We build stacking cells for makers of wood and plaster boards. We need a floor-standing palletizing robot arm with a vacuum gripper, which moves boards between conveyors and stacks.

1. Quantity: 150 a year.
2. Load at the flange: 470 kg, gripper included. Reach: 3.1 m from the robot's turning axis to the load's, with the flange level.
3. Boards: 2.0 to 2.8 m long, 0.9 to 1.3 m wide, up to 330 kg. Board tops lie 0.3 to 1.9 m above the floor, 2 m out. Their height is known only to 20 mm.
4. Stacks stand all round, so the arm must cover a full circle. Half a turn with full load: 4 s at most. Boards are turned 90° either way.
5. The tool face must be ISO 9409-1-A200, for tools that customers own. Some of these tilt the load outward by 30°.
6. Boards are laid repeatably within 1 mm.
7. No board may drop if current or air fails. A fitter must be able to free any joint with the drives dead.
8. Dusty halls: IP65.
9. Floor space for the standing part, plugs included: 1.3 by 1.2 m. Mass with gripper: 2.7 t at most.
10. Our control cabinet exists. It feeds 400 V motors with at most 30 A r.m.s. per axis, and gives 24 V. Plant air is 6 bar.
11. Any motor can be changed with the robot on its anchors.
12. Works cost: at most 65,000 euros, without the cabinet.

The maker is a medium-sized machine builder with its own assembly, welding, machining and sheet-metal shops. It buys from foundries, forges, moulders, gear cutters, spring makers, extruders, electronics firms and the usual drive and bearing suppliers.

# The design

**Where the load's moment goes**

The load weighs 470 × 9.81 = 4,611 N. Near 3 m out it tips the robot with 14 kN m. The first question is which joints carry that.

If a motor sits at the elbow, its reaction goes into the lower arm, and the shoulder feels the whole lever. With the shoulder 460 mm out from the turning axis, that is 4,611 × 2.57 m = 11.8 kN m from the load alone. A crank at the shoulder with a parallel rod to the forearm's tail splits it. The lower arm then carries 4.6 kN m and the crank 7.2. I take the crank, and put both motors on the shoulder line, where their weight loads neither arm.

The arms are 1,050 mm, and 1,565 mm along with 250 up. Straightened fully they would reach 3.09 m, but the rod would pass its dead point on the way. I keep the crank between 28° and 155° from the lower arm. At 155° the rod's lever is 450 × sin 25° = 190 mm, and the load puts 7.2 / 0.19 = 38 kN on the rod. Its 55 mm pin overhangs 37 mm to the bearing's middle and bends at 86 MPa; the arm's own weight may add half again. Quenched and tempered 42CrMo4 of this thickness yields only at 650 MPa; fatigue at the edge of the pin's press fit is still to be calculated. The price is reach: 3.03 m.

**Balancing without a tonne of iron**

With the arms' weight, I estimate 11 kN m on the lower arm's axis at full reach, still to be tested. A counterweight on a 450 mm tail that takes off 4.5 kN m would weigh 4,500 / (9.81 × 0.45) = 1,020 kg, and break the mass limit. Two spring balancers do it instead. Each hangs from the elbow and pulls on a bracket 180 mm above the shoulder, so it lengthens by 148 mm as the arm leans fully forward. Its four springs then pull 12.7 kN, and two balancers at a 179 mm lever give 4.5 kN m.

The springs are long and soft, so that their stress rises by less than 300 MPa as the arm leans. The outer one has 11 mm wire, and reaches 8 × 4,370 × 81 / (π × 11³) × 1.2 = 810 MPa. That calls for shot-peened oil-tempered wire. A smaller counterweight on the rod relieves the crank.

**Drives**

| Axis | Motor × ratio | Rated after losses |
|---|---|---|
| Turret | 45 N m × 235 | 8.5 kN m |
| Lower arm, crank | 45 N m × 236 | 9 kN m each |
| Wrist pitch | 14 N m × 161 | 1.9 kN m |
| Flange | 11.5 N m × 105 | 1 kN m, the reducer's limit |

The lower arm needs about 6.5 kN m after the springs. The crank needs 9.4 by estimate, 4 % over its rating at full speed. A larger reducer and motor there would cure it, but the cost aim speaks for the same pair on both shoulder axes. At a cycle's mean speed the reducer bears 12.5 kN m, and the motor gives 10.4 within the cabinet's 30 A. So I keep the pair for now, but under full load the controller will have to hold the crank's mean speed over a cycle to 5 rpm, which can cost cycle time; single moves may be faster.

On the turret the load's inertia is 470 × 3.03² = 4,300 kg m²; I allow 8,000 with the arms. The 12.5 kN m peak reaches 85°/s in 0.95 s, so half a turn takes about 3 s.

**Fitting the turret drive into the floor space**

A pinion turns the toothed slewing ring from the base's rim. Only 285 mm remains under its reducer, so a 380 mm motor can't stand upright there. Pointing outward, the motor would end 930 mm from the axis and make the base over 1.5 m long. A 2:1 bevel stage lets it lie alongside the base.

The teeth are cut for 0.2 mm of backlash. At a pitch radius of 300 mm that becomes 2 mm at full reach, too much for laying boards. An eccentric ring round the reducer's pilot moves the pinion up to 0.4 mm each way, with the drive in place.

A fixed stop would take its own width out of the full circle. A swinging dog meets the stop block just beyond half a turn on either side. In a crash it bends and is replaced.

**A wrist that weighs little**

Levelling links would hold the flange horizontal cheaply, but could never tilt a customer's tool. So pitch has its own motor. Both wrist motors sit at the elbow; at the wrist their 26 kg would add 0.4 kN m to the crank, which has nothing to spare. A tube drives pitch, and a 15 mm shaft inside it turns the flange.

Its end bearings are 1,230 mm apart. With these alone the shaft would whirl near 1,200 rpm, and it runs at 3,160. Two needle-bearing steadies inside the tube cut the longest span to about 430 mm. The shaft's weakest section is the 12 mm neck behind its spline: 118 MPa at the motor's 40 N m peak.

**Castings, sheet and bar**

The arms, turret and base are hollow, with machined seats on several sides. At 150 a year patterns pay, and a weldment would need long seams and stress relief each time. I choose ductile iron, mostly with 1.5° draft and 3 to 4 mm on machined faces. The load bends the middle of the forearm at only about 10 MPa (4,611 N × 0.765 m over some 350 cm³), so its 12 mm wall serves stiffness and the foundry. Most covers and the cable posts are laser-cut sheet. Most shafts are turned, and spur gears hobbed and case-hardened. Motors, reducers, bevel gears, bearings and seals are bought.

**Holding boards**

Three extruded bars, 1,830 mm long, are their own vacuum chambers. They span 740 mm, inside the smallest board, and carry 108 bellows cups of 62 mm. At 0.6 bar each cup holds about 180 N, so the set has six times the heaviest board's weight. The bars float 25 mm on springs. Each has its own ejector, which sucks when current fails, and a non-return valve that keeps the vacuum when air fails. The frame is stock slotted profile: cheaper to build than a welded one, and adjustable.

**Cables, assembly, service**

The harness rises through the open turret, climbs the lower arm and loops to the elbow. The shoulder motors get single cores up to 8.4 mm thick, which bend tighter than one thick cable. Base, turret, lower arm and forearm each have an earth stud.

The base comes first, then the turret, and the lower arm with its crank. Reducers and motors slide in from outside. Forearm, rod, wrist, balancers, harness and gripper follow. The wrist pulls off its splines at the neck. Slackening two tie rods in a balancer frees its pins. The turret drive drops out of its bay under the standing robot.

**Check against the brief**

- 470 kg: missed by 4 % on the crank's drive at full speed, by estimate. At a cycle's mean speed the motor's 10.4 kN m stands against 9.4, too close for an estimate. Before release the crank's torque must be summed from the final weights, with starts and stops; if it exceeds the drive, that axis needs the larger reducer and motor. Then it is to be tested. A 330 kg board leaves 470 − 330 = 140 kg for the gripper, which is to be weighed.
- Reach 3.1 m: missed, at 3.03 m with the flange level. The lower arm, and with it the rod and the balancers, must grow by 80 mm, at more torque: 3.03 + 0.08 × cos 15° = 3.11 m. Load and arms then add about 11 × 80 / 1,050 = 0.84 kN m to the lower arm's 6.5, which its drive's 9 kN m can bear. The rod's clearances, the balancers' springs and the harness have to be worked out anew.
- Boards and stacks: met for boards laid across the arm. Missed for high stacks of boards over 2.2 m, laid lengthwise at 2 m out: they reach within 0.9 m of the turning axis, where the shoulder motors sweep past. A question to the buyer: can these stacks stand 0.9 + 2.8 / 2 + 0.1 = 2.4 m out, which leaves 0.1 m to swing past? There the lower arm leans toward the board's near end; that gap is to be checked. At 1.9 m the forearm points 8° up; beyond 20° the flange can't stay level. The float covers 20 mm.
- Full circle: met, as the turret turns 180° each way. 90° turns: the flange's drive allows far more, but the gripper's hose and cable keep it within half a turn; their loops are to be tested. Half a turn in 4 s: about 3 s, to be tested.
- Tool face: met in bolt circle, threads, dowel, pilot and outside diameter. To cover the reducer above it, 236 mm would do, but a tool that centres on the standard's 250 wouldn't fit; so the flange is 250 mm wide. Outward tilt of 30°: missed for the full load with the forearm anywhere near level, else met within limits. The pitch axis travels far enough at every forearm angle. Its 1.9 kN m holds the full load if the load's centre hangs no more than 0.75 m below that axis (4,611 N × 0.75 m × sin 30° = 1.7 kN m). The crank must bear the same 1.7 kN m on top, which is too much while the line from elbow to wrist lies within about 22° of level: 9.4 × cos 22° + 1.7 = 10.4 kN m, all that the motor gives within 30 A. There the load must be lighter. A second question to the buyer: how heavy are the tilted loads? The full 470 kg would need a crank drive for 9.4 + 1.7 = 11.1 kN m.
- Laying within 1 mm: to be tested.
- Holding on failure: provided for, to be tested. Brakes: one button each under a cover on the base, live only by the cabinet's key switch; to be tested.
- IP65: provided for, to be tested. The shoulder motors' fans stand in the dust, where open terminals would miss it. So they are sealed IP65 fans, whose short moulded leads end in sealed M8 plugs.
- Floor space: 1.13 by 0.99 m over the sockets. That leaves 0.17 m for the plugs, which need side entry; to be tested. Mass: met, 2.41 t by estimate.
- Cabinet: met for 400 V and 24 V. The large motors take 26 A at rated torque, and 27 A to hold the worst pose. Starting and braking take more, so the r.m.s. current over a full cycle must yet be shown to stay within 30 A.
- Motor change: met, as each pulls straight off its seat. The arm must be propped first, since the brake goes with the motor.
- Cost: not costed; that has to be done against the 65,000 euros before release. Shared shoulder drives, stock profile and sheet parts serve it.
- 150 a year: suits the castings. Peening the springs needs an outside supplier.

The model below doesn't have the longer arm yet. I hold its release until that is in, the open sums are done, and the buyer has answered both questions.

design.py (build123d, millimetres) builds the pieces and their assembly, and ends with product, the parts list, where each made piece names the folder of its shop programs. Its other words: bodies: what moves as one, the first standing still; joins: how the copies of a body hold; joints: a tree, each at 0 in the pose drawn; stops: copies that meet at the end of a range; loops: pins that close a linkage; couples: gears, screws, belts and cables; followers: pushed along until they touch; springs: their two ends; order: each copy with the way it comes from, and how far; show: about six seconds of the product at work; stands: false if it is held, hung or bolted down; mounted: what a wall, door or bench holds; pushed: stays until it is moved on; yearly: how many are made in a year; spec: the ratings, loads, sizes and flows of such a product; drives: what moves each axis; tools: tool points with their payload; harnesses: wires and cables with their ends, holds and runs, cut to length. Part 1 of 6:

FILE: design.py
"""Five-axis palletizing robot, 470 kg and 3.03 m, with a three-bar vacuum gripper.

A link's own frame has its joint at the origin, x along the link and y along the joint's axis.
"""

from collections import defaultdict, namedtuple
from contextlib import contextmanager
from functools import cache
from math import acos, asin, atan, atan2, ceil, copysign, cos, degrees, hypot, pi, radians, sin, sqrt, tan

from build123d import *


SHOULDER_OUT, SHOULDER_HIGH = 460, 1140
LOWER_ARM = 1050
FOREARM, FOREARM_RISE = 1565, 250
CRANK = 450
WRIST_DROP = 260
BALANCER_RISE = 180
BASE_TURN, ARM_ANGLE, CRANK_ANGLE, FOREARM_ANGLE, TOOL_TURN = -18, 94, 160, -31, -7
PAYLOAD = 470
AXES = (1, 2, 3, 5, 6)
RANGE_1, RANGE_2, RANGE_3, RANGE_5, RANGE_6 = 180, (-60, 75), (-45, -205), 110, 2700
SPAN = (28, 155)  # the crank's angle from the lower arm, which the controller keeps to
OVERRUN = 0.5  # degrees from the end of a range to its buffer
MASTER_PIN, MASTER_DEEP = 8, 12  # a gauge with two such pins bridges an axis at its mastering angle

# Castings and fits
DRAFT = 1.5
STOCK = 4
LEAD_IN = 1
TOOLING_HOLE = 9  # for the screws that hold a casting on the machine
PILOT_PLAY, TIGHT = 0.04, 0.02  # on the diameter; a seat takes from half of TIGHT to twice that, by its size and load
WIDE_PLAY, BOND_PLAY = 0.1, 0.05  # a pilot in a milled bore; a seat that is bonded with retaining compound
EARTH_STUD, EARTH_SUNK = 25, 9  # each casting that carries 400 V cables has an M6 stud for its earth wire

# Seals
O_RING_CORD, GROOVE_WIDE, GROOVE_DEEP = 2.5, 3.5, 2
GASKET, GASKET_SEATED = 1, 0.8

# Base, in its own frame
FOOT, FOOT_HIGH = (1060, 960), 40
ANCHOR_D, ANCHOR_OUT, ANCHOR_ROWS = 24, 490, (290, 400)  # for M20 anchors, clear of the motor
BASE_WALL = 20
BASE_CONE = [(440, 30), (365, 130, 60), (245, 285, 20), (245, 312, 20), (305, 355, 20), (348, 385, 20), (350, 450)]
BASE_ROOM = [(412, -30), (412, 35), (345, 122, 40), (225, 277, 20), (225, 320, 20), (280, 362)]
RIM_R, RIM_UNDER, RIM_TOP, LUG_TOP, LUGS, LUG_CIRCLE = 450, 445, 465, 485, 20, 790
TUB_R, TUB_UNDER, TUB_FLOOR, BASE_THROAT = 325, 362, 392, 165
COLLAR_R, SLEW_SEAL = 345, (580, 630, 16)  # they close the gear's grease trough
BOX_WIDE, BOX_END, BOX_TOP, BOX_ASIDE, BOX_FLOOR, BOX_BACK = 300, 570, 304, 75, 22, 240  # the connector box
STOP_TURN, STOP_TOP = -81, 620
MOTOR1_WINDOW = (140, 290)

# Axis 1 drive
SLEW_SEAT, SLEW_TOP, SLEW_BORE, SLEW_RACE, SLEW_D = 400, 490, 370, 486, 580
SLEW_INNER_CIRCLE, SLEW_OUTER_CIRCLE, SLEW_TEETH_Z, SLEW_PILOT = 410, 536, (410, 468), 4
SLEW_MODULE, SLEW_TEETH, PINION_TEETH = 6, 100, 17
PINION_OUT, PINION_TURN, PINION_SEAT = SLEW_MODULE * (SLEW_TEETH + PINION_TEETH) / 2, -12, 360
DRIVE_D, DRIVE_CIRCLE, DRIVE_SEAT, DRIVE_PILOT, DOME_R = 302, 274, 355, 200, 122
ECCENTRIC_D, ECCENTRIC_HIGH, ECCENTRICITY = 224, 16, 2
LEVER, LEVER_SUNK, LEVER_TURN, LEVER_SWING = (8, 80), 12, 28, 12  # the eccentric ring's lever
ANGLE_TOP, ANGLE_PILOT, MOTOR1_DROP, MOTOR1_OUT = 285, 240, 103, 200

# Turret: rows are height, rear, front, half width, rear and front corner radius
TURRET_ROWS = [(SLEW_TOP - STOCK, -336, 336, 333, 322, 322), (600, -335, 335, 333, 320, 314), (685, -318, 355, 334, 296, 210), (790, -70, 470, 335, 105, 70),
               (895, 72, 608, 335, 45, 40), (1000, 160, 652, 335, 30, 34), (SHOULDER_HIGH, 262, 664, 335, 26, 26)]
TURRET_WALL, TURRET_FLOOR, TURRET_THROAT = 20, 528, 222
BAND_R, BAND_HIGH, BAND_THICK = 326, 56, 2
CHEEK_IN, CHEEK_OUT, CHEEK_R = 225, 336, 218
BEAM_TOP, REAR_SILL = 945, 680
CABLE_WINDOW, LIFTING_TURNS, LIFTING_BOSS = (168, 712), (-116, -64, 64, 116), 350
SIGHT_WINDOW = (-10, 58, 560, 600)
DOG_PIVOT, DOG_SEAT, DOG_THICK, DOG_WIDE, DOG_PIN, DOG_SWING = 740, 360, 50, 48, 60, 45  # on the far side
DOG_NECK, DOG_FLARE, DOG_FLANK = 140, 40, 80  # from its pin to its foot; the angle and length of the foot's flanks

# Shoulder drives: distances from the middle plane, and the reducer's sizes
OUTPUT_FACE, CASE_SEAT, CASE_TOP, FLANGE_FACE, MOTOR_FACE = 185, 290, 320, 343, 368
CASE_D, CASE_FLANGE_D, CASE_CIRCLE, CASE_SCREWS, OUTPUT_PILOT, CARRIER_LONG = 330, 395, 372, 32, 100, 120
BRACKET_RISE, BRACKET_PITCH, BRACKET_IN, BRACKET_OUT = 122, 32, 388, 410
COWL_THICK, COWL_SIDE, COWL_LAP, STRAP_END, PILLAR, PILLAR_OUT = 1.5, 120, 36, 470, 45, 81

# Lower arm: rows are distance from the shoulder, near side, far side, front, rear, corner radius
ARM_ROWS = [(60, -160, 183, -168, 120, 32), (250, -160, 184, -172, 112, 34), (480, -160, 184, -166, 118, 40), (700, -160, 182, -150, 104, 42),
            (850, -150, 162, -126, 70, 36), (960, -130, 132, -104, 62, 28), (LOWER_ARM, -126, 126, -92, 62, 24)]
ARM_WALL = 18
HUB_R, HUB_IN = 180, 140
RING_IN, RING_OUT = 85, 125
HEAD_R, HEAD_HALF, TRUNNION_SEAT, TRUNNION_D = 105, 132, 116, 146
SCOOP, SCOOP_MOUTH = [(0, 0, 194), (400, 190, 70), (0, 300, 100)], -175
ARM_EARS = [(300, 138), (880, 92)]

# Crank, parallel rod and counterweight; the last two along the rod from its lower pin, and backward
LUG_IN, LUG_OUT, LUG_R, PIN_D = 152, 195, 58, 55
ROD_NEAR, ROD_PARTING, ROD_FAR, ROD_EYE, ROD_EYE_R = -174, -120, -88, -146, 66
ROD_NECK = (935, 10, 38)  # where the upper eye's flanks begin
ROD_OUTLINE = [(150, -18, 20), (330, 2, 200), (820, -14, 200), (965, -34, 16), (965, 52, 16), (745, 94, 60), (690, 225, 30), (480, 235, 30), (430, 158, 40), (280, 130, 200), (85, 66, 16), (78, 22, 16)]
ROD_RELIEFS = [[(40, 56), (40, -60), (470, -60), (470, -13)], [(1010, 54), (765, -40), (765, -60), (1010, -60)]]  # where crank and forearm swing past
ROD_POCKET = [(270, 34, 14), (400, 18, 30), (820, 8, 14), (870, 30, 6), (870, 46, 6), (728, 74, 30), (674, 204, 16), (492, 212, 16), (445, 136, 30), (270, 100, 14)]
WEIGHT_SEAT, WEIGHT_NEAR = -176, -333
WEIGHT_OUTLINE = [(660, 385, 22), (730, 238, 20), (724, 48, 22), (570, 68, 60), (456, 56, 26), (416, 172, 22), (460, 308, 22)]
WEIGHT_FIN = [(470, 140), (470, 280), (140, 92, 8), (150, 66, 8)]

# Forearm: rows are distance from the elbow, half width, underside, top, corner radius
GEAR_FACE, NECK_FACE, NECK_R, NECK_THICK, NECK_CIRCLE, NECK_PILOT = 62, 1253, 122, 26, 208, 120
FOREARM_ROWS = [(GEAR_FACE + 2, 198, 106, 366, 20), (200, 162, 140, 388, 26), (300, 134, 162, 398, 30), (500, 109, 182, 386, 32), (800, 95, 186, 358, 40),
                (1050, 84, 182, 334, 54), (NECK_FACE - 10, 81, 169, 331, 76)]
FOREARM_WALL, ROOT_EXTRA, REAR_WALL = 12, (16, 6, 2, 0, 0, 0, 0), 32  # the wall thickens toward the fork, row by row
FORK_IN, FORK_OUT, FORK_R, CAP_D, CAP_CIRCLE = 150, 205, 114, 150, 174
FORK_FRONT = [(0, 0, FORK_R), (236, 125, -130), (146, 338, 28), (74, 306, 28), (-130, 360, -180)]
CLIP_EARS = [(470, 408), (1125, 352)]
LIFT_RIB = (150, 420)

# Wrist drive behind the elbow
WRIST_MOTOR_OUT, REAR_MODULE, REAR_TEETH, REAR_WIDE = 70, 2, 38, 18
CASE_WALL, SHAFT_GEAR_AT, TUBE_GEAR_AT = 14, 17, 39
SHAFT_D, STUB_D, TUBE_D, TUBE_WALL, STUB_LONG, STUB_SEAT, STUB_PLUG = 15, 35, 40, 5, 60, 39, 40
PITCH_SHAFT_END, ROLL_SHAFT_END, STUB_NOSE, NECK_RING_AT = 200, 233, 280, 329  # from the wrist's middle
THRUST, SPACER, SHIM = 2, 2, 2  # thickness of a thrust washer, a bearing's spacer and a pack of shims
ABUTMENT = 42  # what lies against a bearing of 35 bore is no wider, and so touches only its inner ring
CARTRIDGE_D = 82

# Wrist, about the crossing of axes 5 and 6
PLATE_FACE, PLATE_SEAT, PLATE_PAD, PLATE_BACK = -188, -165, -128, -108
PITCH_SEAT, PITCH_D, PITCH_CIRCLE, PITCH_PILOT, PITCH_OUTPUT = -56, 280, 260, 220, 206
NECK_ROWS = [(-292, 92, 92), (-240, 80, 82), (-160, 56, 78), (-80, 53, 84)]
DRUM_TOP, DRUM_UNDER, DRUM_D, DRUM_CIRCLE, DRUM_PILOT = -150, -192, 232, 212, 190
TILT_IN, TILT_WALL, TILT_OUT = 64, 86, 168  # the gear chamber on the far side
UPRIGHT_OUT, BLOCK_SEAT = 125, 90
FINAL_MODULE, FINAL_TEETH, FINAL_WIDE, FINAL_Z = 2, (35, 90), 14, -178
TOOL_D, TOOL_CIRCLE, TOOL_PILOT, TOOL_SEAT = 250, 200, 125, -240  # ISO 9409-1-A200

# Balancers, along the line from the lower pin to the elbow
BALANCER_OUT, LINK_THICK, LINK_TOP, LINK_PIN = 373, 28, 230, 32
CAN_LONG, CAN_WIDE, CAN_THICK, CAN_RIM, CAN_FOOT, CAN_TOP = 250, 104, 3, 230, 236, 950
CAN_RETURN, CAN_STRAP_AT = 22, 745
SPRING_APART, PULL_ROD_D, PLATE_THICK, PISTON_AT = 96, 25, 20, 790
SPRING_TUBE, SPRING_STEP = (68, 2, 370), 4  # diameter, wall and length; and how far the inner spring stands below the outer
TIE_APART, TIE_ROD_D, HEAD_THICK = 214, 20, 24

# Gripper, about the flange's axis: x along the beams, y along the suction bars, heights from the floor
TOOL_HIGH, ADAPTER_THICK, POST, POST_WALL, POST_FOOT, GRIPPER_PLATE, PLATE_WIDE = 1336, 36, 80, 6, 150, 15, 320
PROFILE, SLOT, SLOT_LIP, SLOT_DEEP = 45, 10, 4, 12
BEAM_Y, BEAM_UNDER, BEAM_FROM, BEAM_LONG = 242.5, 1090, -320, 1330
BAR_WIDE, BAR_HIGH, BAR_LONG, BAR_TOP, BAR_SLOT, BAR_CAP = 120, 60, 1830, 940, 40, 8
BARS = [(395, -927), (-40, -877), (-225, -847)]
CUP_PITCH, CUP_ROW, CUPS_IN_ROW, CUP_D, CUP_HIGH = 102, 30, 18, 62, 46
HANGER_WIDE, HANGER_THICK, HANGER_PAD, HANGER_PLAY, ROLLER_D, FLOAT = 100, 6, 10, 0.5, 35, 25
TOP_RAIL_FROM, TOP_RAIL_LONG = -900, 1820
TILTED_RAIL_X, TILTED_RAIL_FROM, TILTED_RAIL_LONG, RAIL_TILT = 150, -1000, 1980, 30
BRACE_LONG, BRACES_AT = 400, (-695, -335)
CROSS_RAIL_FROM, CROSS_RAIL_LONG, CROSS_RAIL_Y = -100, 565, 800
SHORT_RAIL_FROM, SHORT_RAIL_LONG, SHORT_RAIL_Y = -205, 485, -600
EJECTOR_AT, BOX_AT, VALVE_AT, SENSORS_AT = 1380, 797, 970, (-104, 936)

# Screws: pitch, clearance hole, head diameter, key
METRIC = {3: (0.5, 3.4, 5.5, 2.5), 4: (0.7, 4.5, 7, 3), 5: (0.8, 5.5, 8.5, 4), 6: (1, 6.6, 10, 5), 8: (1.25, 9, 13, 6), 10: (1.5, 11, 16, 8),
          12: (1.75, 13.5, 18, 10), 16: (2, 17.5, 24, 14), 20: (2.5, 22, 30, 17)}
HEX_HEADS, BUTTON_HEADS = {8: (13, 5.3), 12: (18, 7.5)}, {4: (7.6, 2.2, 2.5), 5: (9.5, 2.75, 3), 6: (10.5, 3.3, 4), 8: (14, 4.4, 5)}
# DIN 6885 keys by the shaft's diameter: width, height, depth in the shaft
KEYS = {15: (5, 5, 3), 24: (8, 7, 4), 35: (10, 8, 5), 38: (10, 8, 5)}

# Servomotors: flange, its thickness, body across flats, length, spigot, screw circle and size, shaft and its length,
# the key's place and length, the sockets' place, and the threads of the power and the signal socket
Motor = namedtuple("Motor", "flange thick flats long spigot circle screw shaft shaft_long key socket_at sockets")
BIG_MOTOR = Motor(192, 16, 200, 272, 180, 215, 12, 38, 80, (-55, 40), 205, (40, 23))
LONG_MOTOR = BIG_MOTOR._replace(long=380, socket_at=350)
SMALL_MOTOR = Motor(126, 12, 126, 205, 110, 130, 8, 24, 57, (-37, 32), 160, (23, 23))

# Bevel gears: module, teeth, teeth of the mate, face width, bore, hub, apex to back face, and the set screw over the key:
# its size, length and place along the hub. A gear without one is bonded on.
Bevel = namedtuple("Bevel", "module teeth mate face bore hub back screw", defaults=[None])
ANGLE_WHEEL, ANGLE_PINION = Bevel(5, 44, 22, 32, 38, 90, 92, (8, 16, 79)), Bevel(5, 22, 44, 32, 38, 76, 170, (8, 16, 150))
PITCH_MITRE, ROLL_MITRE = Bevel(3, 25, 25, 14, 35, 56, 74), Bevel(2.5, 18, 18, 9, 15, 30, 40, (5, 6, 33))

# Involute splines of the wrist's two drive lines: module, teeth, length and outside diameter
Spline = namedtuple("Spline", "module teeth long tip")
TUBE_SPLINE, SHAFT_SPLINE, SPLINE_PLAY = Spline(1.25, 26, 26, 34.8), Spline(0.8, 18, 22, SHAFT_D), 0.04
HOB_RUN_OUT, SHAFT_RUN_OUT, NECK_ROUND = 12, 9, 2  # the length of the neck behind each, and the thin shafts' fillets there

# Block buffers: length, width and height, where their two screws stand, and how much of the height the screws grip
Buffer = namedtuple("Buffer", "size holes grip")
SHOULDER_BUFFER, CRANK_BUFFER = Buffer((48, 170, 40), [(0, -55), (0, 55)], 16), Buffer((120, 54, 24), [(-40, 12), (40, 12)], 10)
HEEL_BUFFER, ROD_BUFFER, DOG_BUFFER = Buffer((85, 85, 40), [(0, -25), (0, 25)], 10), Buffer((100, 54, 40), [(-30, 0), (30, 0)], 10), Buffer((75, 50, 24), [(-22, 0), (22, 0)], 6)

# Reducer ratios
RATIO_1, RATIO_2, RATIO_5, RATIO_6 = 20, 236, 161, 41

X, Y, Z = Vector(1, 0, 0), Vector(0, 1, 0), Vector(0, 0, 1)
ON_FLOOR = (Align.CENTER, Align.CENTER, Align.MIN)
SIDES = (-1, 1)


# ---------------------------------------------------------------- sketches and bodies that many pieces use


def polar(r, angle):
    return r * cos(radians(angle)), r * sin(radians(angle))


def circle_of(d, count, start=0):
    return [polar(d / 2, start + 360 * k / count) for k in range(count)]


def corners_of(long, wide):
    return [(sx * long / 2, sy * wide / 2) for sx, sy in ((1, 1), (-1, 1), (-1, -1), (1, -1))]


def facing(at, up):
    """A plane through a point, looking along up. Seen along -Y, its x and y are the link's x and z."""
    return Plane(at, x_dir=Y if abs(up.X) > 0.99 else X - up * up.X, z_dir=up)


def level(z):
    return Plane.XY.offset(z)


def axis_of(frame):
    return Plane(frame).z_dir


def flipped(frame, z=0):
    """The frame moved along its axis and turned end for end."""
    return frame * Pos(0, 0, z) * Rot(180, 0, 0)


def link(at, angle):
    """The frame of a link that rises at an angle."""
    return Pos(at) * Rot(0, -angle, 0)


def outline(corners):
    """A face from corners (x, y) or (x, y, radius)."""
    points, stops = [Vector(c[0], c[1]) for c in corners], []
    for k, p in enumerate(points):
        a, b = (points[k - 1] - p).normalized(), (points[(k + 1) % len(points)] - p).normalized()
        r, half = corners[k][2] if len(corners[k]) > 2 else 0, acos(max(-1, min(1, a.dot(b)))) / 2
        stops.append((p + a * (r / tan(half)), p + (a + b).normalized() * (r / sin(half) - r), p + b * (r / tan(half))) if r else (p,))
    edges = []
    for here, there in zip(stops, stops[1:] + stops[:1]):
        if len(here) > 1:
            edges.append(Edge.make_three_point_arc(*here))
        if (here[-1] - there[0]).length > 1e-6:
            edges.append(Edge.make_line(here[-1], there[0]))
    return Face(Wire(edges))


def belt(circles):
    """The face inside a belt that runs anticlockwise round circles (x, y, radius); it passes inside those of negative radius."""
    pairs = list(zip(circles, circles[1:] + circles[:1]))
    normals = [atan2(v - y, u - x) - acos((r - s) / hypot(u - x, v - y)) for (x, y, r), (u, v, s) in pairs]
    edges = []
    for k, (here, there) in enumerate(pairs):
        a, b = normals[k - 1], normals[k]
        sweep = (b - a) % (2 * pi) if here[2] > 0 else -((a - b) % (2 * pi))
        start, middle, end, away = (Vector(c[0] + c[2] * cos(t), c[1] + c[2] * sin(t)) for c, t in ((here, a), (here, a + sweep / 2), (here, b), (there, b)))
        edges += [Edge.make_three_point_arc(start, middle, end), Edge.make_line(end, away)]
    return Face(Wire(edges))


def disc(r, x=0, y=0):
    return Face(Wire.make_circle(r, Plane((x, y, 0))))


def oblong(x0, x1, y0, y1, r=0):
    return outline([(x0, y0, r), (x1, y0, r), (x1, y1, r), (x0, y1, r)])


def centred(long, wide, r=0):
    return oblong(-long / 2, long / 2, -wide / 2, wide / 2, r)


def oval(long, wide):
    return belt([((wide - long) / 2, 0, wide / 2), ((long - wide) / 2, 0, wide / 2)])


def hexagon(flats):
    return outline(circle_of(2 * flats / sqrt(3), 6))


def pierced(face, *windows):
    return Face(face.outer_wire(), [w.outer_wire() for w in windows])


def discs(d, points):
    return [disc(d / 2, x, y) for x, y in points]


def prism(face, plane, start, end, edge=0, draft=0):
    """The face stands at start along the plane's normal, tapers by the draft toward end, and is rounded there."""
    way = plane.z_dir * copysign(1, end - start)
    foot = plane.offset(start) * face
    foot = foot if foot.normal_at().dot(way) > 0 else -foot
    body = Solid.extrude_taper(foot, way * abs(end - start), draft) if draft else Solid.extrude(foot, way * abs(end - start))
    return body.fillet(edge, max(body.faces(), key=lambda f: f.center().dot(way)).edges()) if edge else body


def upright(face, z0, z1, edge=0, draft=0):
    return prism(face, Plane.XY, z0, z1, edge, draft)


def slab(face, y0, y1, edge=0, draft=DRAFT):
    """A side view, drawn at y0 and drafted toward y1."""
    return prism(face, Plane.XZ, -y0, -y1, edge, draft)


def across(face, y0, y1, edge=0, parting=0):
    """A side view that is drafted both ways from the parting."""
    return slab(face, parting, y0, edge).fuse(slab(face, parting, y1, edge))


def turned(profile, plane=Plane.XY):
    """A body of revolution about the plane's normal, from corners (radius, height) or (radius, height, fillet)."""
    return plane * Solid.revolve(Plane.XZ * outline(profile), 360, Axis.Z)


def half_section(profile):
    return Plane.XZ * outline(profile)


def stepped(steps, bore=0, lead=LEAD_IN):
    """The half section of a shaft from (diameter, from, to) steps; the edges at both ends are chamfered."""
    rim = [(d / 2, z) for d, z0, z1 in steps for z in (z0, z1)]
    (r0, z0), (r1, z1) = rim[0], rim[-1]
    inside = [(bore / 2 + lead, z1), (bore / 2, z1 - lead), (bore / 2, z0 + lead), (bore / 2 + lead, z0)] if bore else [(0, z1), (0, z0)]
    return [(r0 - lead, z0), (r0, z0 + lead), *rim[1:-1], (r1, z1 - lead), (r1 - lead, z1), *inside]


def grooved(d, z0, z1, play=PILOT_PLAY):
    """The steps of a pilot with an O-ring's groove in its middle."""
    low, high = (z0 + z1 - GROOVE_WIDE) / 2, (z0 + z1 + GROOVE_WIDE) / 2
    return [(d - play, z0, low), (d - 2 * GROOVE_DEEP, low, high), (d - play, high, z1)]


def even(rows, count):
    """Rows at even steps, on curves through the given ones that never overshoot them."""
    steps = [b[0] - a[0] for a, b in zip(rows, rows[1:])]
    rates = [[(v - u) / h for u, v in zip(a, b)] for a, b, h in zip(rows, rows[1:], steps)]
    slopes = [rates[0], *([2 * p * q / (p + q) if p * q > 0 else 0 for p, q in zip(a, b)] for a, b in zip(rates, rates[1:])), rates[-1]]
    out = []
    for i in range(count):
        s, k = i * sum(steps) / (count - 1), 0
        while k < len(steps) - 1 and s > steps[k]:
            s, k = s - steps[k], k + 1
        t, h = s / steps[k], steps[k]
        out.append([(1 + 2 * t) * (1 - t) ** 2 * a + t * (1 - t) ** 2 * h * p + t * t * (3 - 2 * t) * b + t * t * (t - 1) * h * q
                    for a, b, p, q in zip(rows[k], rows[k + 1], slopes[k], slopes[k + 1])])
    return out


def sections(rows, wall=0, at=Plane.YZ, draft=DRAFT, count=12):
    """Sections for a loft, from rows (station, near, far, low, high, low radius, high radius), drafted from the middle. With wall: those of the room inside."""
    rows, faces, slope = even(rows, count), [], tan(radians(draft))
    for k, (station, y0, y1, low, high, r0, r1) in enumerate(rows):
        a, b = rows[max(k - 1, 0)], rows[min(k + 1, count - 1)]
        y0, y1, low, high = (v + sign * wall * hypot(1, (b[i] - a[i]) / (b[0] - a[0])) for i, (v, sign) in enumerate(((y0, 1), (y1, -1), (low, 1), (high, -1)), 1))
        r0, r1 = (min(max(r - wall, 10), 0.97 * min(-y0, y1, (high - low) / 2)) for r in (r0, r1))
        faces.append(at.offset(station) * outline([(y0, low - y0 * slope, r0), (0, low), (y1, low + y1 * slope, r0), (y1, high - y1 * slope, r1), (0, high), (y0, high + y0 * slope, r1)]))
    return faces


def faceted(face, flats):
    """The face with each arc cut into flats."""
    edges = face.outer_wire().order_edges()
    return Face(Wire.make_polygon([edge @ (k / flats) for edge in edges for k in range(flats if edge.geom_type == GeomType.CIRCLE else 1)]))


def join(*bodies):
    add(list(bodies), clean=False)


def cut(*bodies):
    add(list(bodies), mode=Mode.SUBTRACT, clean=False)


# ---------------------------------------------------------------- machined features; "up" points out of the metal, toward the tool

Facing = namedtuple("Facing", "name at up size hole high", defaults=[0, 12])
Boring = namedtuple("Boring", "name at up d depth")
Spigot = namedtuple("Spigot", "name at up d depth clear")
Keyway = namedtuple("Keyway", "d z long")
Drilling = namedtuple("Drilling", "at up d depth kind tap", defaults=["drill", 0])
Screws = namedtuple("Screws", "plane points d long grip head", defaults=["Screw"])


def pilot(name, at, up, d, depth):
    """The bore for a bought unit's spigot, at the middle of the tolerance that the mill holds."""
    return Boring(name, at, up, d + WIDE_PLAY - PILOT_PLAY, depth)


def drilled(plane, points, d, depth, kind="drill"):
    """kind: drill, ream, flat (a counterbore) or tooling."""
    return [Drilling(plane.from_local_coords(p), plane.z_dir, d, depth, kind) for p in points]


def tapped(plane, points, d, depth, kind="drill"):
    return [Drilling(plane.from_local_coords(p), plane.z_dir, d, depth + ceil(2 * METRIC[d][0]), kind, depth) for p in points]


def master_hole(at, up):
    return drilled(facing(at, up), [(0, 0)], MASTER_PIN, MASTER_DEEP, "ream")


def earth_hole(seat):
    return tapped(seat, [(0, 0)], 6, EARTH_SUNK + 2)


def through(screws, sunk=0):
    """The clearance holes of a set of screws, whose heads bear on its plane, and their counterbores."""
    plane, points, d, _, grip, _ = screws
    return drilled(plane, points, METRIC[d][1], grip) + (drilled(plane.offset(sunk), points, METRIC[d][2] + 2, sunk, "flat") if sunk else [])


def into(screws):
    """The tapped holes of a set of screws."""
    plane, points, d, long, grip, _ = screws
    return tapped(plane.offset(-grip), points, d, long - grip + ceil(1.5 * METRIC[d][0]))


def buffer_screws(buffer):
    return Screws(level(buffer.grip), buffer.holes, 8, 30 if buffer.grip > 10 else 20, buffer.grip)


def seen_from(frame, screws):
    """The same screws, in the coordinates of a piece that stands at frame."""
    return screws._replace(plane=Plane(frame.inverse() * screws.plane.location))


def placed(frame, screws):
    """The screws of a piece that stands at frame."""
    return screws._replace(plane=Plane(frame * screws.plane.location))


def threads(holes):
    return [{"male": False, "d": h.d, "pitch": METRIC[h.d][0], "from": h.at, "to": h.at - h.up * h.tap} for h in holes if isinstance(h, Drilling) and h.tap]


@cache
def hole_body(d, depth, tap=0, point=0, lead=0):
    core = (d - METRIC[d][0]) / 2 if tap else d / 2
    return turned([(0, 0), *([(d / 2 + lead, 0), (d / 2, -lead)] if lead else [(d / 2, 0)]), *([(d / 2, -tap), (core, -tap)] if tap else []), (core, -depth), (0, -depth - point * core)])


def removed_by(feature, point=0):
    if isinstance(feature, Keyway):
        wide, _, deep = KEYS[feature.d]
        return prism(oval(feature.long, wide), Plane((0, 0, feature.z), x_dir=Z, z_dir=X), feature.d / 2 - deep, feature.d / 2 + 1)
    plane = facing(feature.at, feature.up)
    if isinstance(feature, Facing):
        shape = centred(*feature.size, 10) if isinstance(feature.size, tuple) else disc(feature.size / 2)
        return prism(pierced(shape, disc(feature.hole / 2)) if feature.hole else shape, plane, 0, feature.high)
    if isinstance(feature, Spigot):
        r, out = feature.d / 2, feature.clear / 2
        return turned([(r - LEAD_IN, 0), (r, -LEAD_IN), (r, -feature.depth), (out, -feature.depth), (out, 0)], plane)
    return plane * (hole_body(feature.d, feature.depth, lead=LEAD_IN) if isinstance(feature, Boring) else hole_body(feature.d, feature.depth, feature.tap, point))


def machine(features, drill_angle=180):
    """Takes facings, bores, keyways and holes out of the part that is being built."""
    cut(*[removed_by(feature, tan(radians(90 - drill_angle / 2))) for feature in features])


def hub_keyway(d):
    """The slot of a DIN 6885 key in a hub."""
    wide, high, deep = KEYS[d]
    return oblong(0, d / 2 + high - deep + 0.3, -wide / 2, wide / 2)


def hub_bore(gear):
    return gear.bore - TIGHT if gear.screw else gear.bore + BOND_PLAY


def bevel_toe(gear):
    """From a bevel gear's apex to the face inside its teeth."""
    cone, length = atan2(gear.teeth, gear.mate), gear.module * hypot(gear.teeth, gear.mate) / 2
    return (length * cos(cone) + 2.2 * gear.module * sin(cone)) * (1 - gear.face / length)


def set_screw_holes(gear):
    """The tapped hole from a hub's outside to its keyway, if it has one."""
    return tapped(facing((gear.hub / 2, 0, gear.screw[2]), X), [(0, 0)], gear.screw[0], (gear.hub - gear.bore) / 2 + 3) if gear.screw else []


# ---------------------------------------------------------------- sheet metal

Sheet = namedtuple("Sheet", "thick face flanges", defaults=[()])
Flange = namedtuple("Flange", "at heading wide angle radius face flanges", defaults=[()])


def folded(thick, face, flanges, frame=Location()):
    """A flat face with its flanges. Each starts from an edge at "at", bends up by its angle, and goes on along its own face's x."""
    solids = [upright(face, 0, thick).moved(frame)] if face else []
    for flange in flanges:
        edge = frame * Pos(*flange.at) * Rot(0, 0, flange.heading)
        axis_z = thick + flange.radius if flange.angle > 0 else -flange.radius
        section = Plane.YZ * oblong(-flange.wide / 2, flange.wide / 2, 0, thick)
        solids.append(Solid.revolve(section, abs(flange.angle), Axis((0, 0, axis_z), -Y * copysign(1, flange.angle))).moved(edge))
        solids += folded(thick, flange.face, flange.flanges, edge * Pos(0, 0, axis_z) * Rot(0, -flange.angle, 0) * Pos(0, 0, -axis_z))
    return solids


def leg(long, wide, *windows, r=4):
    return pierced(outline([(0, -wide / 2), (long, -wide / 2, r), (long, wide / 2, r), (0, wide / 2)]), *windows)


# ---------------------------------------------------------------- gear teeth


def flank(module, teeth, backlash):
    """A 20 degree flank from root to tip as (radius, angle from the tooth's middle): the root as a hob leaves it, then the involute."""
    pitch, alpha, deep = module * teeth / 2, radians(20), 1.25 * module
    base, half = pitch * cos(alpha), (pi * module / 2 - backlash) / 2
    corner = half + deep * tan(alpha)
    lead = min(deep / tan(alpha), pitch * sin(alpha) * cos(alpha))
    root = [(hypot(pitch - deep, s), (corner + s + 0.02 * module) / pitch - atan(s / (pitch - deep))) for s in (0, 0.8 * lead)]
    start = max(hypot(pitch - deep, lead), base)
    radii = [start + (pitch + module - start) * f for f in (0, 0.18, 0.42, 0.7, 1)]
    return root + [(r, half / pitch + tan(alpha) - alpha - tan(acos(base / r)) + acos(base / r)) for r in radii]


def gear_face(module, teeth, backlash):
    """The outline of a spur gear, with a tooth on its x axis."""
    points, edges = flank(module, teeth, backlash), []
    for k in range(teeth):
        up, down, after = ([Vector(r * cos(t := 2 * pi * n / teeth + s * a), r * sin(t)) for r, a in points] for n, s in ((k, -1), (k, 1), (k + 1, -1)))
        edges += [Edge.make_three_point_arc(*up[i:i + 3]) for i in (0, 2, 4)] + [Edge.make_line(up[-1], down[-1])]
        edges += [Edge.make_three_point_arc(*down[i:i + 3][::-1]) for i in (4, 2, 0)] + [Edge.make_line(down[0], after[0])]
    return Face(Wire(edges))


def spline_gaps(spline, start):
    """What the hob takes out of a shaft."""
    return upright(pierced(disc(spline.tip), gear_face(spline.module, spline.teeth, SPLINE_PLAY)), start, start + spline.long)


def spline_relief(spline):
    """The diameter of the neck in which the hob runs out."""
    return spline.module * (spline.teeth - 2.5) - 0.4


def splined_end(long):
    """What is cut from the upper end of a shaft of the axis 6 line: the spline's gaps, and a neck with round ends behind them."""
    start, root = long - SHAFT_SPLINE.long, spline_relief(SHAFT_SPLINE) / 2
    low, high = start - SHAFT_RUN_OUT, start + NECK_ROUND
    return [spline_gaps(SHAFT_SPLINE, start), turned([(root, low, NECK_ROUND), (SHAFT_D, low), (SHAFT_D, high), (root, high, NECK_ROUND)])]


def spline_minor(spline):
    return spline.module * (spline.teeth - 1.6)


def spline_bore(spline):
    """The broach's profile: it is a little wider than the shaft's teeth, and clears their tips."""
    involute = flank(spline.module, spline.teeth, -SPLINE_PLAY)[2:]
    (r0, a0), (r1, a1) = involute[-2:]
    side = [(spline_minor(spline) / 2, next(a + (b - a) * (spline_minor(spline) / 2 - r) / (s - r) for (r, a), (s, b) in zip(involute, involute[1:]) if s > spline_minor(spline) / 2)),
            *[(r, a) for r, a in involute[:-1] if r > spline_minor(spline) / 2 + 0.1], (r1 + 0.1, a1 + 0.1 * (a1 - a0) / (r1 - r0))]
    return outline([polar(r, 360 * k / spline.teeth + s * degrees(a)) for k in range(spline.teeth) for s in SIDES for r, a in side[::-s]])


def meshed(first, teeth, plane, mate_teeth, offset=0, mate_offset=0):
    """The place on plane of a gear that meshes with the one at first, and its turns for one of that. The offsets lead from each origin to the teeth."""
    one = Plane(first)
    between = plane.offset(mate_offset).origin - one.offset(offset).origin
    to_mate, to_first = ((v - p.z_dir * v.dot(p.z_dir)).normalized() for v, p in ((between, one), (-between, plane)))
    tangent = one.z_dir.cross(to_mate)
    ratio = copysign(teeth / mate_teeth, tangent.dot(plane.z_dir.cross(to_first)))
    turn = degrees(atan2(one.x_dir.dot(tangent), one.x_dir.dot(to_mate))) * ratio + 180 / mate_teeth
    return Plane(plane.origin, x_dir=to_first, z_dir=plane.z_dir).location * Rot(0, 0, turn), ratio


# ---------------------------------------------------------------- base and axis 1

PINION = Vector(*polar(PINION_OUT, PINION_TURN))
LUG_TURNS = [a for k in range(LUGS) if abs(((a := STOP_TURN + 360 * (k + 0.5) / LUGS) - PINION_TURN + 180) % 360 - 180) > 28]
ANCHORS = [p for row in ANCHOR_ROWS for p in corners_of(2 * ANCHOR_OUT, 2 * row)]
FOOT_TOOLING = corners_of(850, 870)
# The drive's screws all stand outside the turret. Four short ones keep the reducer up while the angle housing comes off; then it drops out of its bay.
DRIVE_TURNS, HOLDING_TURNS = range(-96, 97, 12), (-84, -36, 36, 84)
DRIVE_SCREWS = Screws(facing(PINION + Z * TUB_FLOOR, Z), [polar(DRIVE_CIRCLE / 2, PINION_TURN + a) for a in DRIVE_TURNS if a not in HOLDING_TURNS], 10, 130, TUB_FLOOR - ANGLE_TOP)
HOLDING_SCREWS = DRIVE_SCREWS._replace(points=[polar(DRIVE_CIRCLE / 2, PINION_TURN + a) for a in HOLDING_TURNS], long=60, grip=TUB_FLOOR - DRIVE_SEAT)
ECCENTRIC_FRAME = Pos(PINION + Z * DRIVE_SEAT) * Rot(0, 0, PINION_TURN + 90) * Pos(ECCENTRICITY, 0)
SLEW_INNER_SCREWS = Screws(level(SLEW_SEAT + 55), circle_of(SLEW_INNER_CIRCLE, 12, 15 - BASE_TURN), 16, 80, 55)
SLEW_OUTER_SCREWS = Screws(facing(Z * (SLEW_TOP - 62), -Z), circle_of(SLEW_OUTER_CIRCLE, 16, 11.25), 16, 90, 62 + SLEW_PILOT)
STOP_FRAME = Rot(0, 0, STOP_TURN) * Pos(LUG_CIRCLE / 2, 0, LUG_TOP)
STOP_SCREWS = Screws(facing(Z * RIM_UNDER, -Z), [polar(LUG_CIRCLE / 2, -STOP_TURN + s * 180 / LUGS) for s in (1, -1)], 16, 65, LUG_TOP - RIM_UNDER)
BOX = Rot(0, 0, 90) * Pos(BOX_ASIDE, 0, 0)
PANEL_SEAT, LID_SEAT = Plane(BOX * Plane((0, BOX_END, 162), x_dir=-X, z_dir=Y).location), Plane(BOX * facing((-BOX_WIDE / 2 - 2, 484, 208), -X).location)
PANEL, LID = PANEL_SEAT.offset(GASKET_SEATED), LID_SEAT.offset(GASKET_SEATED)
PANEL_THICK, LID_THICK, PANEL_WINDOW, LID_WINDOW = 4, 4, centred(230, 220, 15), centred(112, 130, 15)
PANEL_SCREWS = Screws(PANEL.offset(PANEL_THICK), corners_of(256, 250) + corners_of(256, 84) + corners_of(86, 250), 6, 16, PANEL_THICK + GASKET_SEATED)
LID_SCREWS = Screws(LID.offset(LID_THICK), corners_of(138, 156) + [(-69, 0), (69, 0), (0, -78), (0, 78)], 6, 16, LID_THICK + GASKET_SEATED)
BASE_EARTH = Plane(BOX * facing((BOX_WIDE / 2 - BASE_WALL, 440, 208), -X).location)  # opposite the lid
TRANSIT, TRANSIT_AT = (46, 75, 40), Plane(BOX * facing((0, BOX_BACK + 10, 115), -Y).location)  # the harness leaves the box through it
GREASE_PLUGS = [facing(Vector(*polar(362, a), TUB_FLOOR + z), Vector(*polar(1, a))) for a, z in ((-72, 8), (108, 30))]  # drain; filler
RIM_PLATE_AT, RIM_PLATE_THICK = facing(Vector(*polar(RIM_R + 3, STOP_TURN), (RIM_UNDER + RIM_TOP) / 2), Vector(*polar(1, STOP_TURN))), 1.5
RIM_PLATE_SCREWS = Screws(RIM_PLATE_AT.offset(RIM_PLATE_THICK), [(x, 0) for x in (-90, -78, 78, 90)], 4, 10, RIM_PLATE_THICK, "Button screw")
MASTER_TURN = 18  # of the base's lug, under the turret's zero pad
FLOOR_BAR_TOP = 36
# A web hangs from the rim on each side of the drive's boss, and blends into it.
RIM_WEB = turned([(DRIVE_D / 2 - 10, TUB_FLOOR - 10), (DRIVE_D / 2 + 12, TUB_FLOOR - 10, 5), (DRIVE_D / 2 + 16, RIM_UNDER - 1, 26), (DRIVE_D / 2 + 56, RIM_UNDER + 1), (DRIVE_D / 2 - 10, RIM_UNDER + 1)],
                 Plane(PINION)) & upright(disc(RIM_R - 14), TUB_FLOOR - 20, RIM_TOP)
BASE_POST_SCREWS = Screws(facing((0, 0, FLOOR_BAR_TOP + 4), Z), [(-16, -62), (16, -62)], 8, 20, 4)


def drive_bay(grow):
    """The bay in the base's side where the axis 1 drive hangs, widened below for the spindle that mills its seat, and the way of its motor."""
    x, y = PINION.X, PINION.Y
    return [*[upright(belt([(x, y, r + grow), (x + 320, y, r + grow), (x + 320, y + 190, 30 + grow), (x - 108, y + 190, 30 + grow)]), -40, top + grow)
              for r, top in ((DRIVE_D / 2 + 9, DRIVE_SEAT - STOCK), (DRIVE_D / 2 + 24, DRIVE_SEAT - 88))],
            upright(oblong(x - 135 - grow, 700, y + 120, 600, 20), FOOT_HIGH + 4 - grow, 320 + grow)]


def lever_window():
    """A gap in the eccentric ring's seat, open toward the drive's bay, in which the lever swings."""
    reach, half = ECCENTRIC_D / 2 + LEVER[1], LEVER_SWING + 4
    fan = outline([(*polar(DRIVE_PILOT / 2 - 20, -half), 3), (*polar(reach, -half), 10), (*polar(reach, half), 10), (*polar(DRIVE_PILOT / 2 - 20, half), 3)])
    return ECCENTRIC_FRAME * Rot(0, 0, LEVER_TURN) * upright(fan, -20, ECCENTRIC_HIGH - 2)


@cache
def base_skin():
    with BuildPart() as base:
        revolve(half_section([(0, 30), *BASE_CONE, (0, BASE_CONE[-1][1])]), Axis.Z)
        join(upright(centred(*FOOT, 60), -STOCK, FOOT_HIGH, 8, DRAFT))
        cut(*drive_bay(0), *[upright(disc(22, x, y), -STOCK - 1, 8, draft=20) for x, y in FOOT_TOOLING])
        join(BOX * upright(oblong(-BOX_WIDE / 2, BOX_WIDE / 2, 60, BOX_END + 3, 8), -STOCK, BOX_TOP), prism(centred(162, 180, 8), LID_SEAT, -10, 3),
             upright(disc(RIM_R), RIM_UNDER, RIM_TOP, draft=DRAFT), upright(disc(COLLAR_R), RIM_TOP - 1, LUG_TOP + 3, draft=DRAFT),
             prism(centred(204, RIM_TOP - RIM_UNDER), RIM_PLATE_AT, -30, 0), *[prism(centred(44, 50, 16), plug, -50, 0) for plug in GREASE_PLUGS])
        join(RIM_WEB)
        lug = upright(outline([(TUB_R - 20, -31, 9), (RIM_R - 5, -46, 9), (RIM_R - 5, 46, 9), (TUB_R - 20, 31, 9)]), RIM_TOP - 1, LUG_TOP + 3, draft=12)
        join(*[Rot(0, 0, a) * lug for a in LUG_TURNS])
        cut(upright(disc(DRIVE_D / 2 + 3, PINION.X, PINION.Y), TUB_FLOOR + 2, 520) - upright(disc(COLLAR_R + 2), 0, 600))
        join(upright(disc(DRIVE_D / 2 + 1, PINION.X, PINION.Y), DRIVE_SEAT - STOCK, TUB_FLOOR + 2),
             upright(disc(DOME_R, PINION.X, PINION.Y), TUB_FLOOR, LUG_TOP + 3, 14, DRAFT))
        cut(lever_window())
    return base.part


@cache
def base_room():
    with BuildPart() as room:
        revolve(half_section([(0, -30), *BASE_ROOM, (0, TUB_UNDER)]), Axis.Z)
        half = BOX_WIDE / 2 - BASE_WALL
        join(BOX * upright(oblong(-half, half, 40, BOX_BACK, 15), FLOOR_BAR_TOP, BOX_TOP - BASE_WALL))
        cut(*drive_bay(BASE_WALL), upright(oblong(-35, 35, -500, 500), 2, FLOOR_BAR_TOP), BOX * upright(oblong(-half - BASE_WALL - 2, half + BASE_WALL + 2, BOX_BACK - BASE_WALL, BOX_END), 2, BOX_TOP + 2))
        join(BOX * upright(oblong(-half, half, BOX_BACK, BOX_END - BASE_WALL, 15), BOX_FLOOR, BOX_TOP - BASE_WALL))
        cut(prism(disc(TRANSIT[1] / 2 + 14), TRANSIT_AT, 0, TRANSIT[2]))
        lip, ledge = SLEW_SEAL[1] / 2 - STOCK, LUG_TOP - SLEW_SEAL[2]
        join(turned([(0, 300), (BASE_THROAT, 300), (BASE_THROAT, SLEW_SEAT + STOCK), (240, SLEW_SEAT + STOCK), (246, TUB_FLOOR + 2), (TUB_R, TUB_FLOOR + 2, 4), (TUB_R, ledge - 10), (lip, ledge), (lip, 520), (0, 520)]),
             upright(disc(DRIVE_PILOT / 2 - STOCK, PINION.X, PINION.Y), 300, LUG_TOP - 12),
             prism(Pos(*MOTOR1_WINDOW) * centred(64, 56, 24), Plane.YZ, 120, 225),
             prism(PANEL_WINDOW, PANEL_SEAT, -40, 20), prism(LID_WINDOW, LID_SEAT, -40, 10), prism(disc(TRANSIT[1] / 2), TRANSIT_AT, -5, TRANSIT[2] + 5))
    return room.part


BASE_CUTS = [
    *drilled(level(FOOT_HIGH), FOOT_TOOLING, TOOLING_HOLE, FOOT_HIGH - 6, "tooling"),
    Facing("floor face", Vector((FOOT[0] / 2 - BOX_END) / 2, 0, 0), -Z, (FOOT[0] / 2 + BOX_END + 30, FOOT[1] + 24)),
    Facing("reducer seat", PINION + Z * DRIVE_SEAT, -Z, DRIVE_D + 4), Boring("eccentric ring seat", ECCENTRIC_FRAME.position, -Z, ECCENTRIC_D, ECCENTRIC_HIGH),
    Facing("stop seats", Z * LUG_TOP, Z, 2 * RIM_R + 60, SLEW_SEAL[1] - 20), Boring("seal track", Z * LUG_TOP, Z, SLEW_SEAL[1], SLEW_SEAL[2] + 6),
    Facing("panel seat", PANEL_SEAT.origin, PANEL_SEAT.z_dir, (BOX_WIDE + 24, 2 * PANEL_SEAT.origin.Z + 10), 0, 4), Facing("lid seat", LID_SEAT.origin, LID_SEAT.z_dir, (184, 200), 0, 4),
    Facing("slewing ring seat", Z * SLEW_SEAT, Z, SLEW_RACE + 4, SLEW_BORE - 0.2),
    *drilled(level(FOOT_HIGH), ANCHORS, ANCHOR_D, FOOT_HIGH),
    *drilled(level(LUG_TOP), [polar(LUG_CIRCLE / 2, a) for a in LUG_TURNS], METRIC[16][1], LUG_TOP - RIM_UNDER),
    *through(HOLDING_SCREWS._replace(points=DRIVE_SCREWS.points + HOLDING_SCREWS.points), sunk=2),
    *into(SLEW_INNER_SCREWS), *into(PANEL_SCREWS), *into(LID_SCREWS), *into(BASE_POST_SCREWS), *into(RIM_PLATE_SCREWS), *earth_hole(BASE_EARTH),
    *[hole for plug in GREASE_PLUGS for hole in tapped(plug, [(0, 0)], 10, 14) + drilled(plug, [(0, 0)], 8.5, 42)],
    *master_hole(Vector(*polar(COLLAR_R - 12, MASTER_TURN), LUG_TOP), Z),
]


def make_base():
    with BuildPart() as base:
        join(base_skin())
        cut(base_room())
        machine(BASE_CUTS)
    return base.part


# This ring sets the pinion into the slewing ring, with the drive in place. With the drive's screws eased, its lever is swung from the drive's bay,
# which moves the reducer up to 0.4 each way; then the screws clamp the reducer. It is drawn at the middle of its travel
ECCENTRIC_R = (ECCENTRIC_D - WIDE_PLAY - PILOT_PLAY) / 2
ECCENTRIC_BLANK = [(ECCENTRIC_R - 0.5, 0), (ECCENTRIC_R, 0.5), (ECCENTRIC_R, ECCENTRIC_HIGH), (21, ECCENTRIC_HIGH), (21, 0)]
ECCENTRIC_BORE = pilot("reducer pilot", X * -ECCENTRICITY, -Z, DRIVE_PILOT, ECCENTRIC_HIGH + 1)
LEVER_SEAT = facing(Vector(*polar(ECCENTRIC_R, LEVER_TURN), ECCENTRIC_HIGH / 2 - 1), Vector(*polar(1, LEVER_TURN)))

LEVER_HOLE = drilled(LEVER_SEAT, [(0, 0)], LEVER[0], LEVER_SUNK + 4, "ream")


def make_eccentric_ring():
    with BuildPart() as ring:
        revolve(half_section(ECCENTRIC_BLANK), Axis.Z)
        machine([ECCENTRIC_BORE, *LEVER_HOLE])
    return ring.part


RIM_PLATE = Sheet(RIM_PLATE_THICK, pierced(centred(196, RIM_TOP - RIM_UNDER, 2), *discs(METRIC[4][1], RIM_PLATE_SCREWS.points)))


def make_rim_plate():
    with BuildPart() as plate:
        add(folded(*RIM_PLATE))
    return plate.part


@cache
def stop_block_skin():
    with BuildPart() as block:
        loft([level(-3) * oblong(-42, 52, -96, 96, 8), level(55) * oblong(-40, 22, -62, 62, 8), level(STOP_TOP - LUG_TOP) * oblong(-38, 14, -54, 54, 8)], ruled=True)
    return block.part


STOP_CUTS = [Facing("seat", Vector(), -Z, (130, 220)), *into(seen_from(STOP_FRAME, STOP_SCREWS))]


def make_stop_block():
    with BuildPart() as block:
        join(stop_block_skin())
        machine(STOP_CUTS)
    return block.part


PINION_SCREWS = Screws(level(14), circle_of(136, 8), 12, 35, 14)
PINION_TEETH_Z = (SLEW_TEETH_Z[0] + 6 - PINION_SEAT, SLEW_TEETH_Z[1] - PINION_SEAT)
PINION_TIP = SLEW_MODULE * (PINION_TEETH + 2)
PINION_PILOT = (60 - WIDE_PLAY, -6, 0)
PINION_BLANK = stepped([PINION_PILOT, (160, 0, PINION_SCREWS.grip), (80, PINION_SCREWS.grip, PINION_TEETH_Z[0]), (PINION_TIP, *PINION_TEETH_Z)])
SLEW_BACKLASH, BACKLASH = 0.1, 0.15  # off a tooth's thickness; the eccentric ring takes the slewing mesh down to what its run-out allows


def make_slewing_pinion():
    with BuildPart() as pinion:
        revolve(half_section(PINION_BLANK), Axis.Z)
        cut(upright(pierced(disc(PINION_TIP), gear_face(SLEW_MODULE, PINION_TEETH, SLEW_BACKLASH)), *PINION_TEETH_Z))
        machine(through(PINION_SCREWS))
    return pinion.part


# The angle housing hangs under the axis 1 reducer; its origin is the middle of its top face.
ANGLE_FRAME = Pos(PINION + Z * ANGLE_TOP)
MOTOR1_SEAT = facing((0, MOTOR1_OUT, -MOTOR1_DROP), Y)
ANGLE_DRAIN, ANGLE_LEVEL = facing(Z * -195, -Z), facing((90, 146, -MOTOR1_DROP), X)  # it is filled until oil stands in the level plug's hole
ANGLE_FILLER, FILLER_WAY = facing((0, -176, -14), Z), facing((0, -194, -34), -Y)  # a standpipe on an ear, and the plugged drilling that leads inside


def motor_screws(motor, seat, long):
    return Screws(seat.offset(motor.thick), circle_of(motor.circle, 4, 45), motor.screw, long, motor.thick)


MOTOR1_SCREWS = motor_screws(LONG_MOTOR, MOTOR1_SEAT, 35)


@cache
def angle_housing_skin():
    with BuildPart() as housing:
        revolve(half_section([(0, STOCK), (DRIVE_D / 2, STOCK), (DRIVE_D / 2, -48, 8), (133, -70, 20), (126, -150, 40), (80, -186, 30), (12, ANGLE_DRAIN.origin.Z), (0, ANGLE_DRAIN.origin.Z)]), Axis.Z)
        join(prism(disc(86), MOTOR1_SEAT, -140, -10), prism(centred(200, 200, 14), MOTOR1_SEAT, -28, STOCK), prism(oblong(-128, 128, 60, 98, 8), MOTOR1_SEAT, -27, -2),
             prism(disc(14), ANGLE_LEVEL, -12, 0, draft=5), upright(oblong(-18, 18, FILLER_WAY.origin.Y, -140, 4), -47, ANGLE_FILLER.origin.Z))
    return housing.part


@cache
def angle_housing_room():
    with BuildPart() as room:
        revolve(half_section([(0, 30), (ANGLE_PILOT / 2 - 3, 30), (ANGLE_PILOT / 2 - 3, -70, 20), (111, -143, 30), (74, -172, 20), (0, -181)]), Axis.Z)
        join(prism(disc(68), MOTOR1_SEAT, -150, 30))
    return room.part


ANGLE_CUTS = [
    *drilled(level(-MOTOR1_DROP - 60), [(s * 116, MOTOR1_OUT - 15) for s in (1, -1)], TOOLING_HOLE, 38, "tooling"),
    *tapped(ANGLE_DRAIN, [(0, 0)], 10, 19, "tooling"), *tapped(ANGLE_LEVEL, [(0, 0)], 10, 25),
    *tapped(ANGLE_FILLER, [(0, 0)], 10, 14), *tapped(FILLER_WAY, [(0, 0)], 10, 13), *drilled(FILLER_WAY, [(0, 0)], 8.5, 84),
    Facing("reducer seat", Vector(), Z, DRIVE_D + 6), pilot("reducer pilot", Vector(), Z, ANGLE_PILOT, 10),
    Facing("motor seat", MOTOR1_SEAT.origin, Y, (206, 206)), pilot("motor pilot", MOTOR1_SEAT.origin, Y, LONG_MOTOR.spigot, 9),
    *into(seen_from(ANGLE_FRAME, DRIVE_SCREWS)), *into(MOTOR1_SCREWS),
]


def make_angle_housing():
    with BuildPart() as housing:
        join(angle_housing_skin())
        cut(angle_housing_room())
        machine(ANGLE_CUTS)
    return housing.part


# The connector panel, in the plane PANEL: two rectangular sockets, a round one, the air inlet, the earth stud and the holes over the brake buttons
PANEL_SOCKETS = {"power": (-59, -66), "signal": (62, -66), "tool": (-75, 0), "air": (75, 0), "earth": (0, 0)}
# Heavy-duty connectors: flange, the window in the panel, and the pitch and size of the screws. Size 32B holds eight modules, and size 16B four
Bulkhead = namedtuple("Bulkhead", "flange window holes screw")
BULKHEADS = {"power": Bulkhead((124, 90), (86, 76), (110, 65), 5), "signal": Bulkhead((113, 43), (82, 35), (103, 32), 4)}
BULKHEAD_FLANGE = 4
BOARD_AT, BOARD_SIZE, BOARD_HOLES, BOARD_THICK, STANDOFF = (0, 66), (170, 72), [(x, s * 31) for x in (-80, 0, 80) for s in (-1, 1)], 1.6, 12
BULKHEAD_SCREWS = [placed(Pos(*PANEL_SOCKETS[k]), Screws(level(PANEL_THICK + BULKHEAD_FLANGE), corners_of(*size.holes), size.screw, 8, BULKHEAD_FLANGE)) for k, size in BULKHEADS.items()]
STANDOFF_POINTS = [(BOARD_AT[0] + u, BOARD_AT[1] + v) for u, v in BOARD_HOLES]
BUTTON_PITCH, BUTTON_ROW, BUTTON_COVER_THICK = 26, 12.5, 4
BUTTONS = [(BUTTON_PITCH * (k - 2), BUTTON_ROW) for k in range(len(AXES))]
BUTTON_COVER_AT = Pos(BOARD_AT[0], BOARD_AT[1] + BUTTON_ROW, PANEL_THICK + GASKET_SEATED)
BUTTON_COVER_SCREWS = Screws(level(BUTTON_COVER_THICK), [(-69, 0), (69, 0), *corners_of(BUTTON_PITCH, 20)], 4, 10, BUTTON_COVER_THICK + GASKET_SEATED, "Button screw")
CONNECTOR_PANEL = Sheet(PANEL_THICK, pierced(
    centred(280, 274, 8), *discs(METRIC[6][1], PANEL_SCREWS.points), *discs(METRIC[3][1], STANDOFF_POINTS), *[Pos(*BOARD_AT) * hole for hole in discs(18, BUTTONS)],
    *[Pos(*PANEL_SOCKETS[k]) * centred(*size.window, 3) for k, size in BULKHEADS.items()], *discs(20.4, [PANEL_SOCKETS["tool"], PANEL_SOCKETS["air"]])))
PANEL_CUTS = [*[hole for screws in BULKHEAD_SCREWS for hole in into(screws)], *tapped(level(PANEL_THICK), [PANEL_SOCKETS["earth"]], 6, PANEL_THICK + 2),
              *into(placed(BUTTON_COVER_AT, BUTTON_COVER_SCREWS))]
BUTTON_COVER = Sheet(BUTTON_COVER_THICK, pierced(centred(152, 30, 4), *discs(METRIC[4][1], BUTTON_COVER_SCREWS.points)))  # no brake is let go by a knock
SERVICE_LID = Sheet(LID_THICK, pierced(centred(156, 174, 8), *discs(METRIC[6][1], LID_SCREWS.points)))
PANEL_GASKET = Sheet(GASKET, pierced(centred(280, 274, 8), PANEL_WINDOW, *discs(METRIC[6][1], PANEL_SCREWS.points)))
LID_GASKET = Sheet(GASKET, pierced(SERVICE_LID.face, LID_WINDOW, *discs(METRIC[6][1], LID_SCREWS.points)))
BUTTON_GASKET = Sheet(GASKET, pierced(BUTTON_COVER.face, *discs(18, [(x, 0) for x, _ in BUTTONS]), *discs(METRIC[4][1], BUTTON_COVER_SCREWS.points)))


def make_connector_panel():
    with BuildPart() as panel:
        add(folded(*CONNECTOR_PANEL))
        machine(PANEL_CUTS)
    return panel.part


def make_button_cover():
    with BuildPart() as cover:
        add(folded(*BUTTON_COVER))
    return cover.part


def make_service_lid():
    with BuildPart() as lid:
        add(folded(*SERVICE_LID))
    return lid.part


def make_panel_gasket():
    with BuildPart() as gasket:
        add(folded(*PANEL_GASKET))
    return gasket.part


def make_lid_gasket():
    with BuildPart() as gasket:
        add(folded(*LID_GASKET))
    return gasket.part


def make_button_gasket():
    with BuildPart() as gasket:
        add(folded(*BUTTON_GASKET))
    return gasket.part


def make_brake_board():
    with BuildPart() as board:
        with BuildSketch():
            Rectangle(*BOARD_SIZE)
            with Locations(BOARD_HOLES):
                Circle(1.6, mode=Mode.SUBTRACT)
        extrude(amount=BOARD_THICK)
    return board.part


def harness_post(high, holes, foot, angle=90):
    """An angle of 4 mm sheet, whose upright leg ends in a tongue for cable ties. The bend starts at the origin, and the foot lies toward -x."""
    tongue = outline([(0, -30), (high - 70, -30), (high - 60, -10, 4), (high - 8, -10), (high - 8, -16), (high, -16), (high, 16), (high - 8, 16), (high - 8, 10), (high - 60, 10, 4), (high - 70, 30), (0, 30)])
    return Sheet(4, pierced(outline([(0, -30), (0, 30), (-foot, 30, 6), (-foot, -30, 6)]), *holes), [Flange((0, 0), 0, 60, angle, 4, tongue)])


POST_HOLES = [(-28, -16), (-28, 16)]
BASE_POST = harness_post(230, discs(METRIC[8][1], POST_HOLES), 44)


def make_base_post():
    with BuildPart() as post:
        add(folded(*BASE_POST))
    return post.part


# ---------------------------------------------------------------- turret and shoulder drives

SHOULDER = Vector(SHOULDER_OUT, 0, SHOULDER_HIGH)


def drive_frame(s, out):
    """A frame on the shoulder's axis on side s: z points outward, y up."""
    return Plane(SHOULDER + Y * s * out, x_dir=X * -s, z_dir=Y * s).location


def case_screws(s):
    return Screws(Plane(drive_frame(s, FLANGE_FACE)), circle_of(CASE_CIRCLE, CASE_SCREWS), 12, 75, FLANGE_FACE - CASE_SEAT)


BAND_TURNS, BAND_HOLE_AT = (6, 70, 174), BAND_HIGH - 14
BAND_SCREWS = [Screws(facing(Vector(*polar(BAND_R + BAND_THICK, half + a), SLEW_TOP + BAND_HOLE_AT), Vector(*polar(1, half + a))), [(0, 0)], 6, 12, BAND_THICK, "Button screw") for half in (0, 180) for a in BAND_TURNS]
BUFFER_AT = Pos(586, 48, BEAM_TOP)
# The rear buffer of axis 2 lies on a block behind the beam, and meets a heel on the arm's hub
HEEL_BLOCK = (520, 96)  # its face, and its near side
HEEL_BUFFER_AT = Plane((HEEL_BLOCK[0], 142, 900), x_dir=Z, z_dir=-X).location
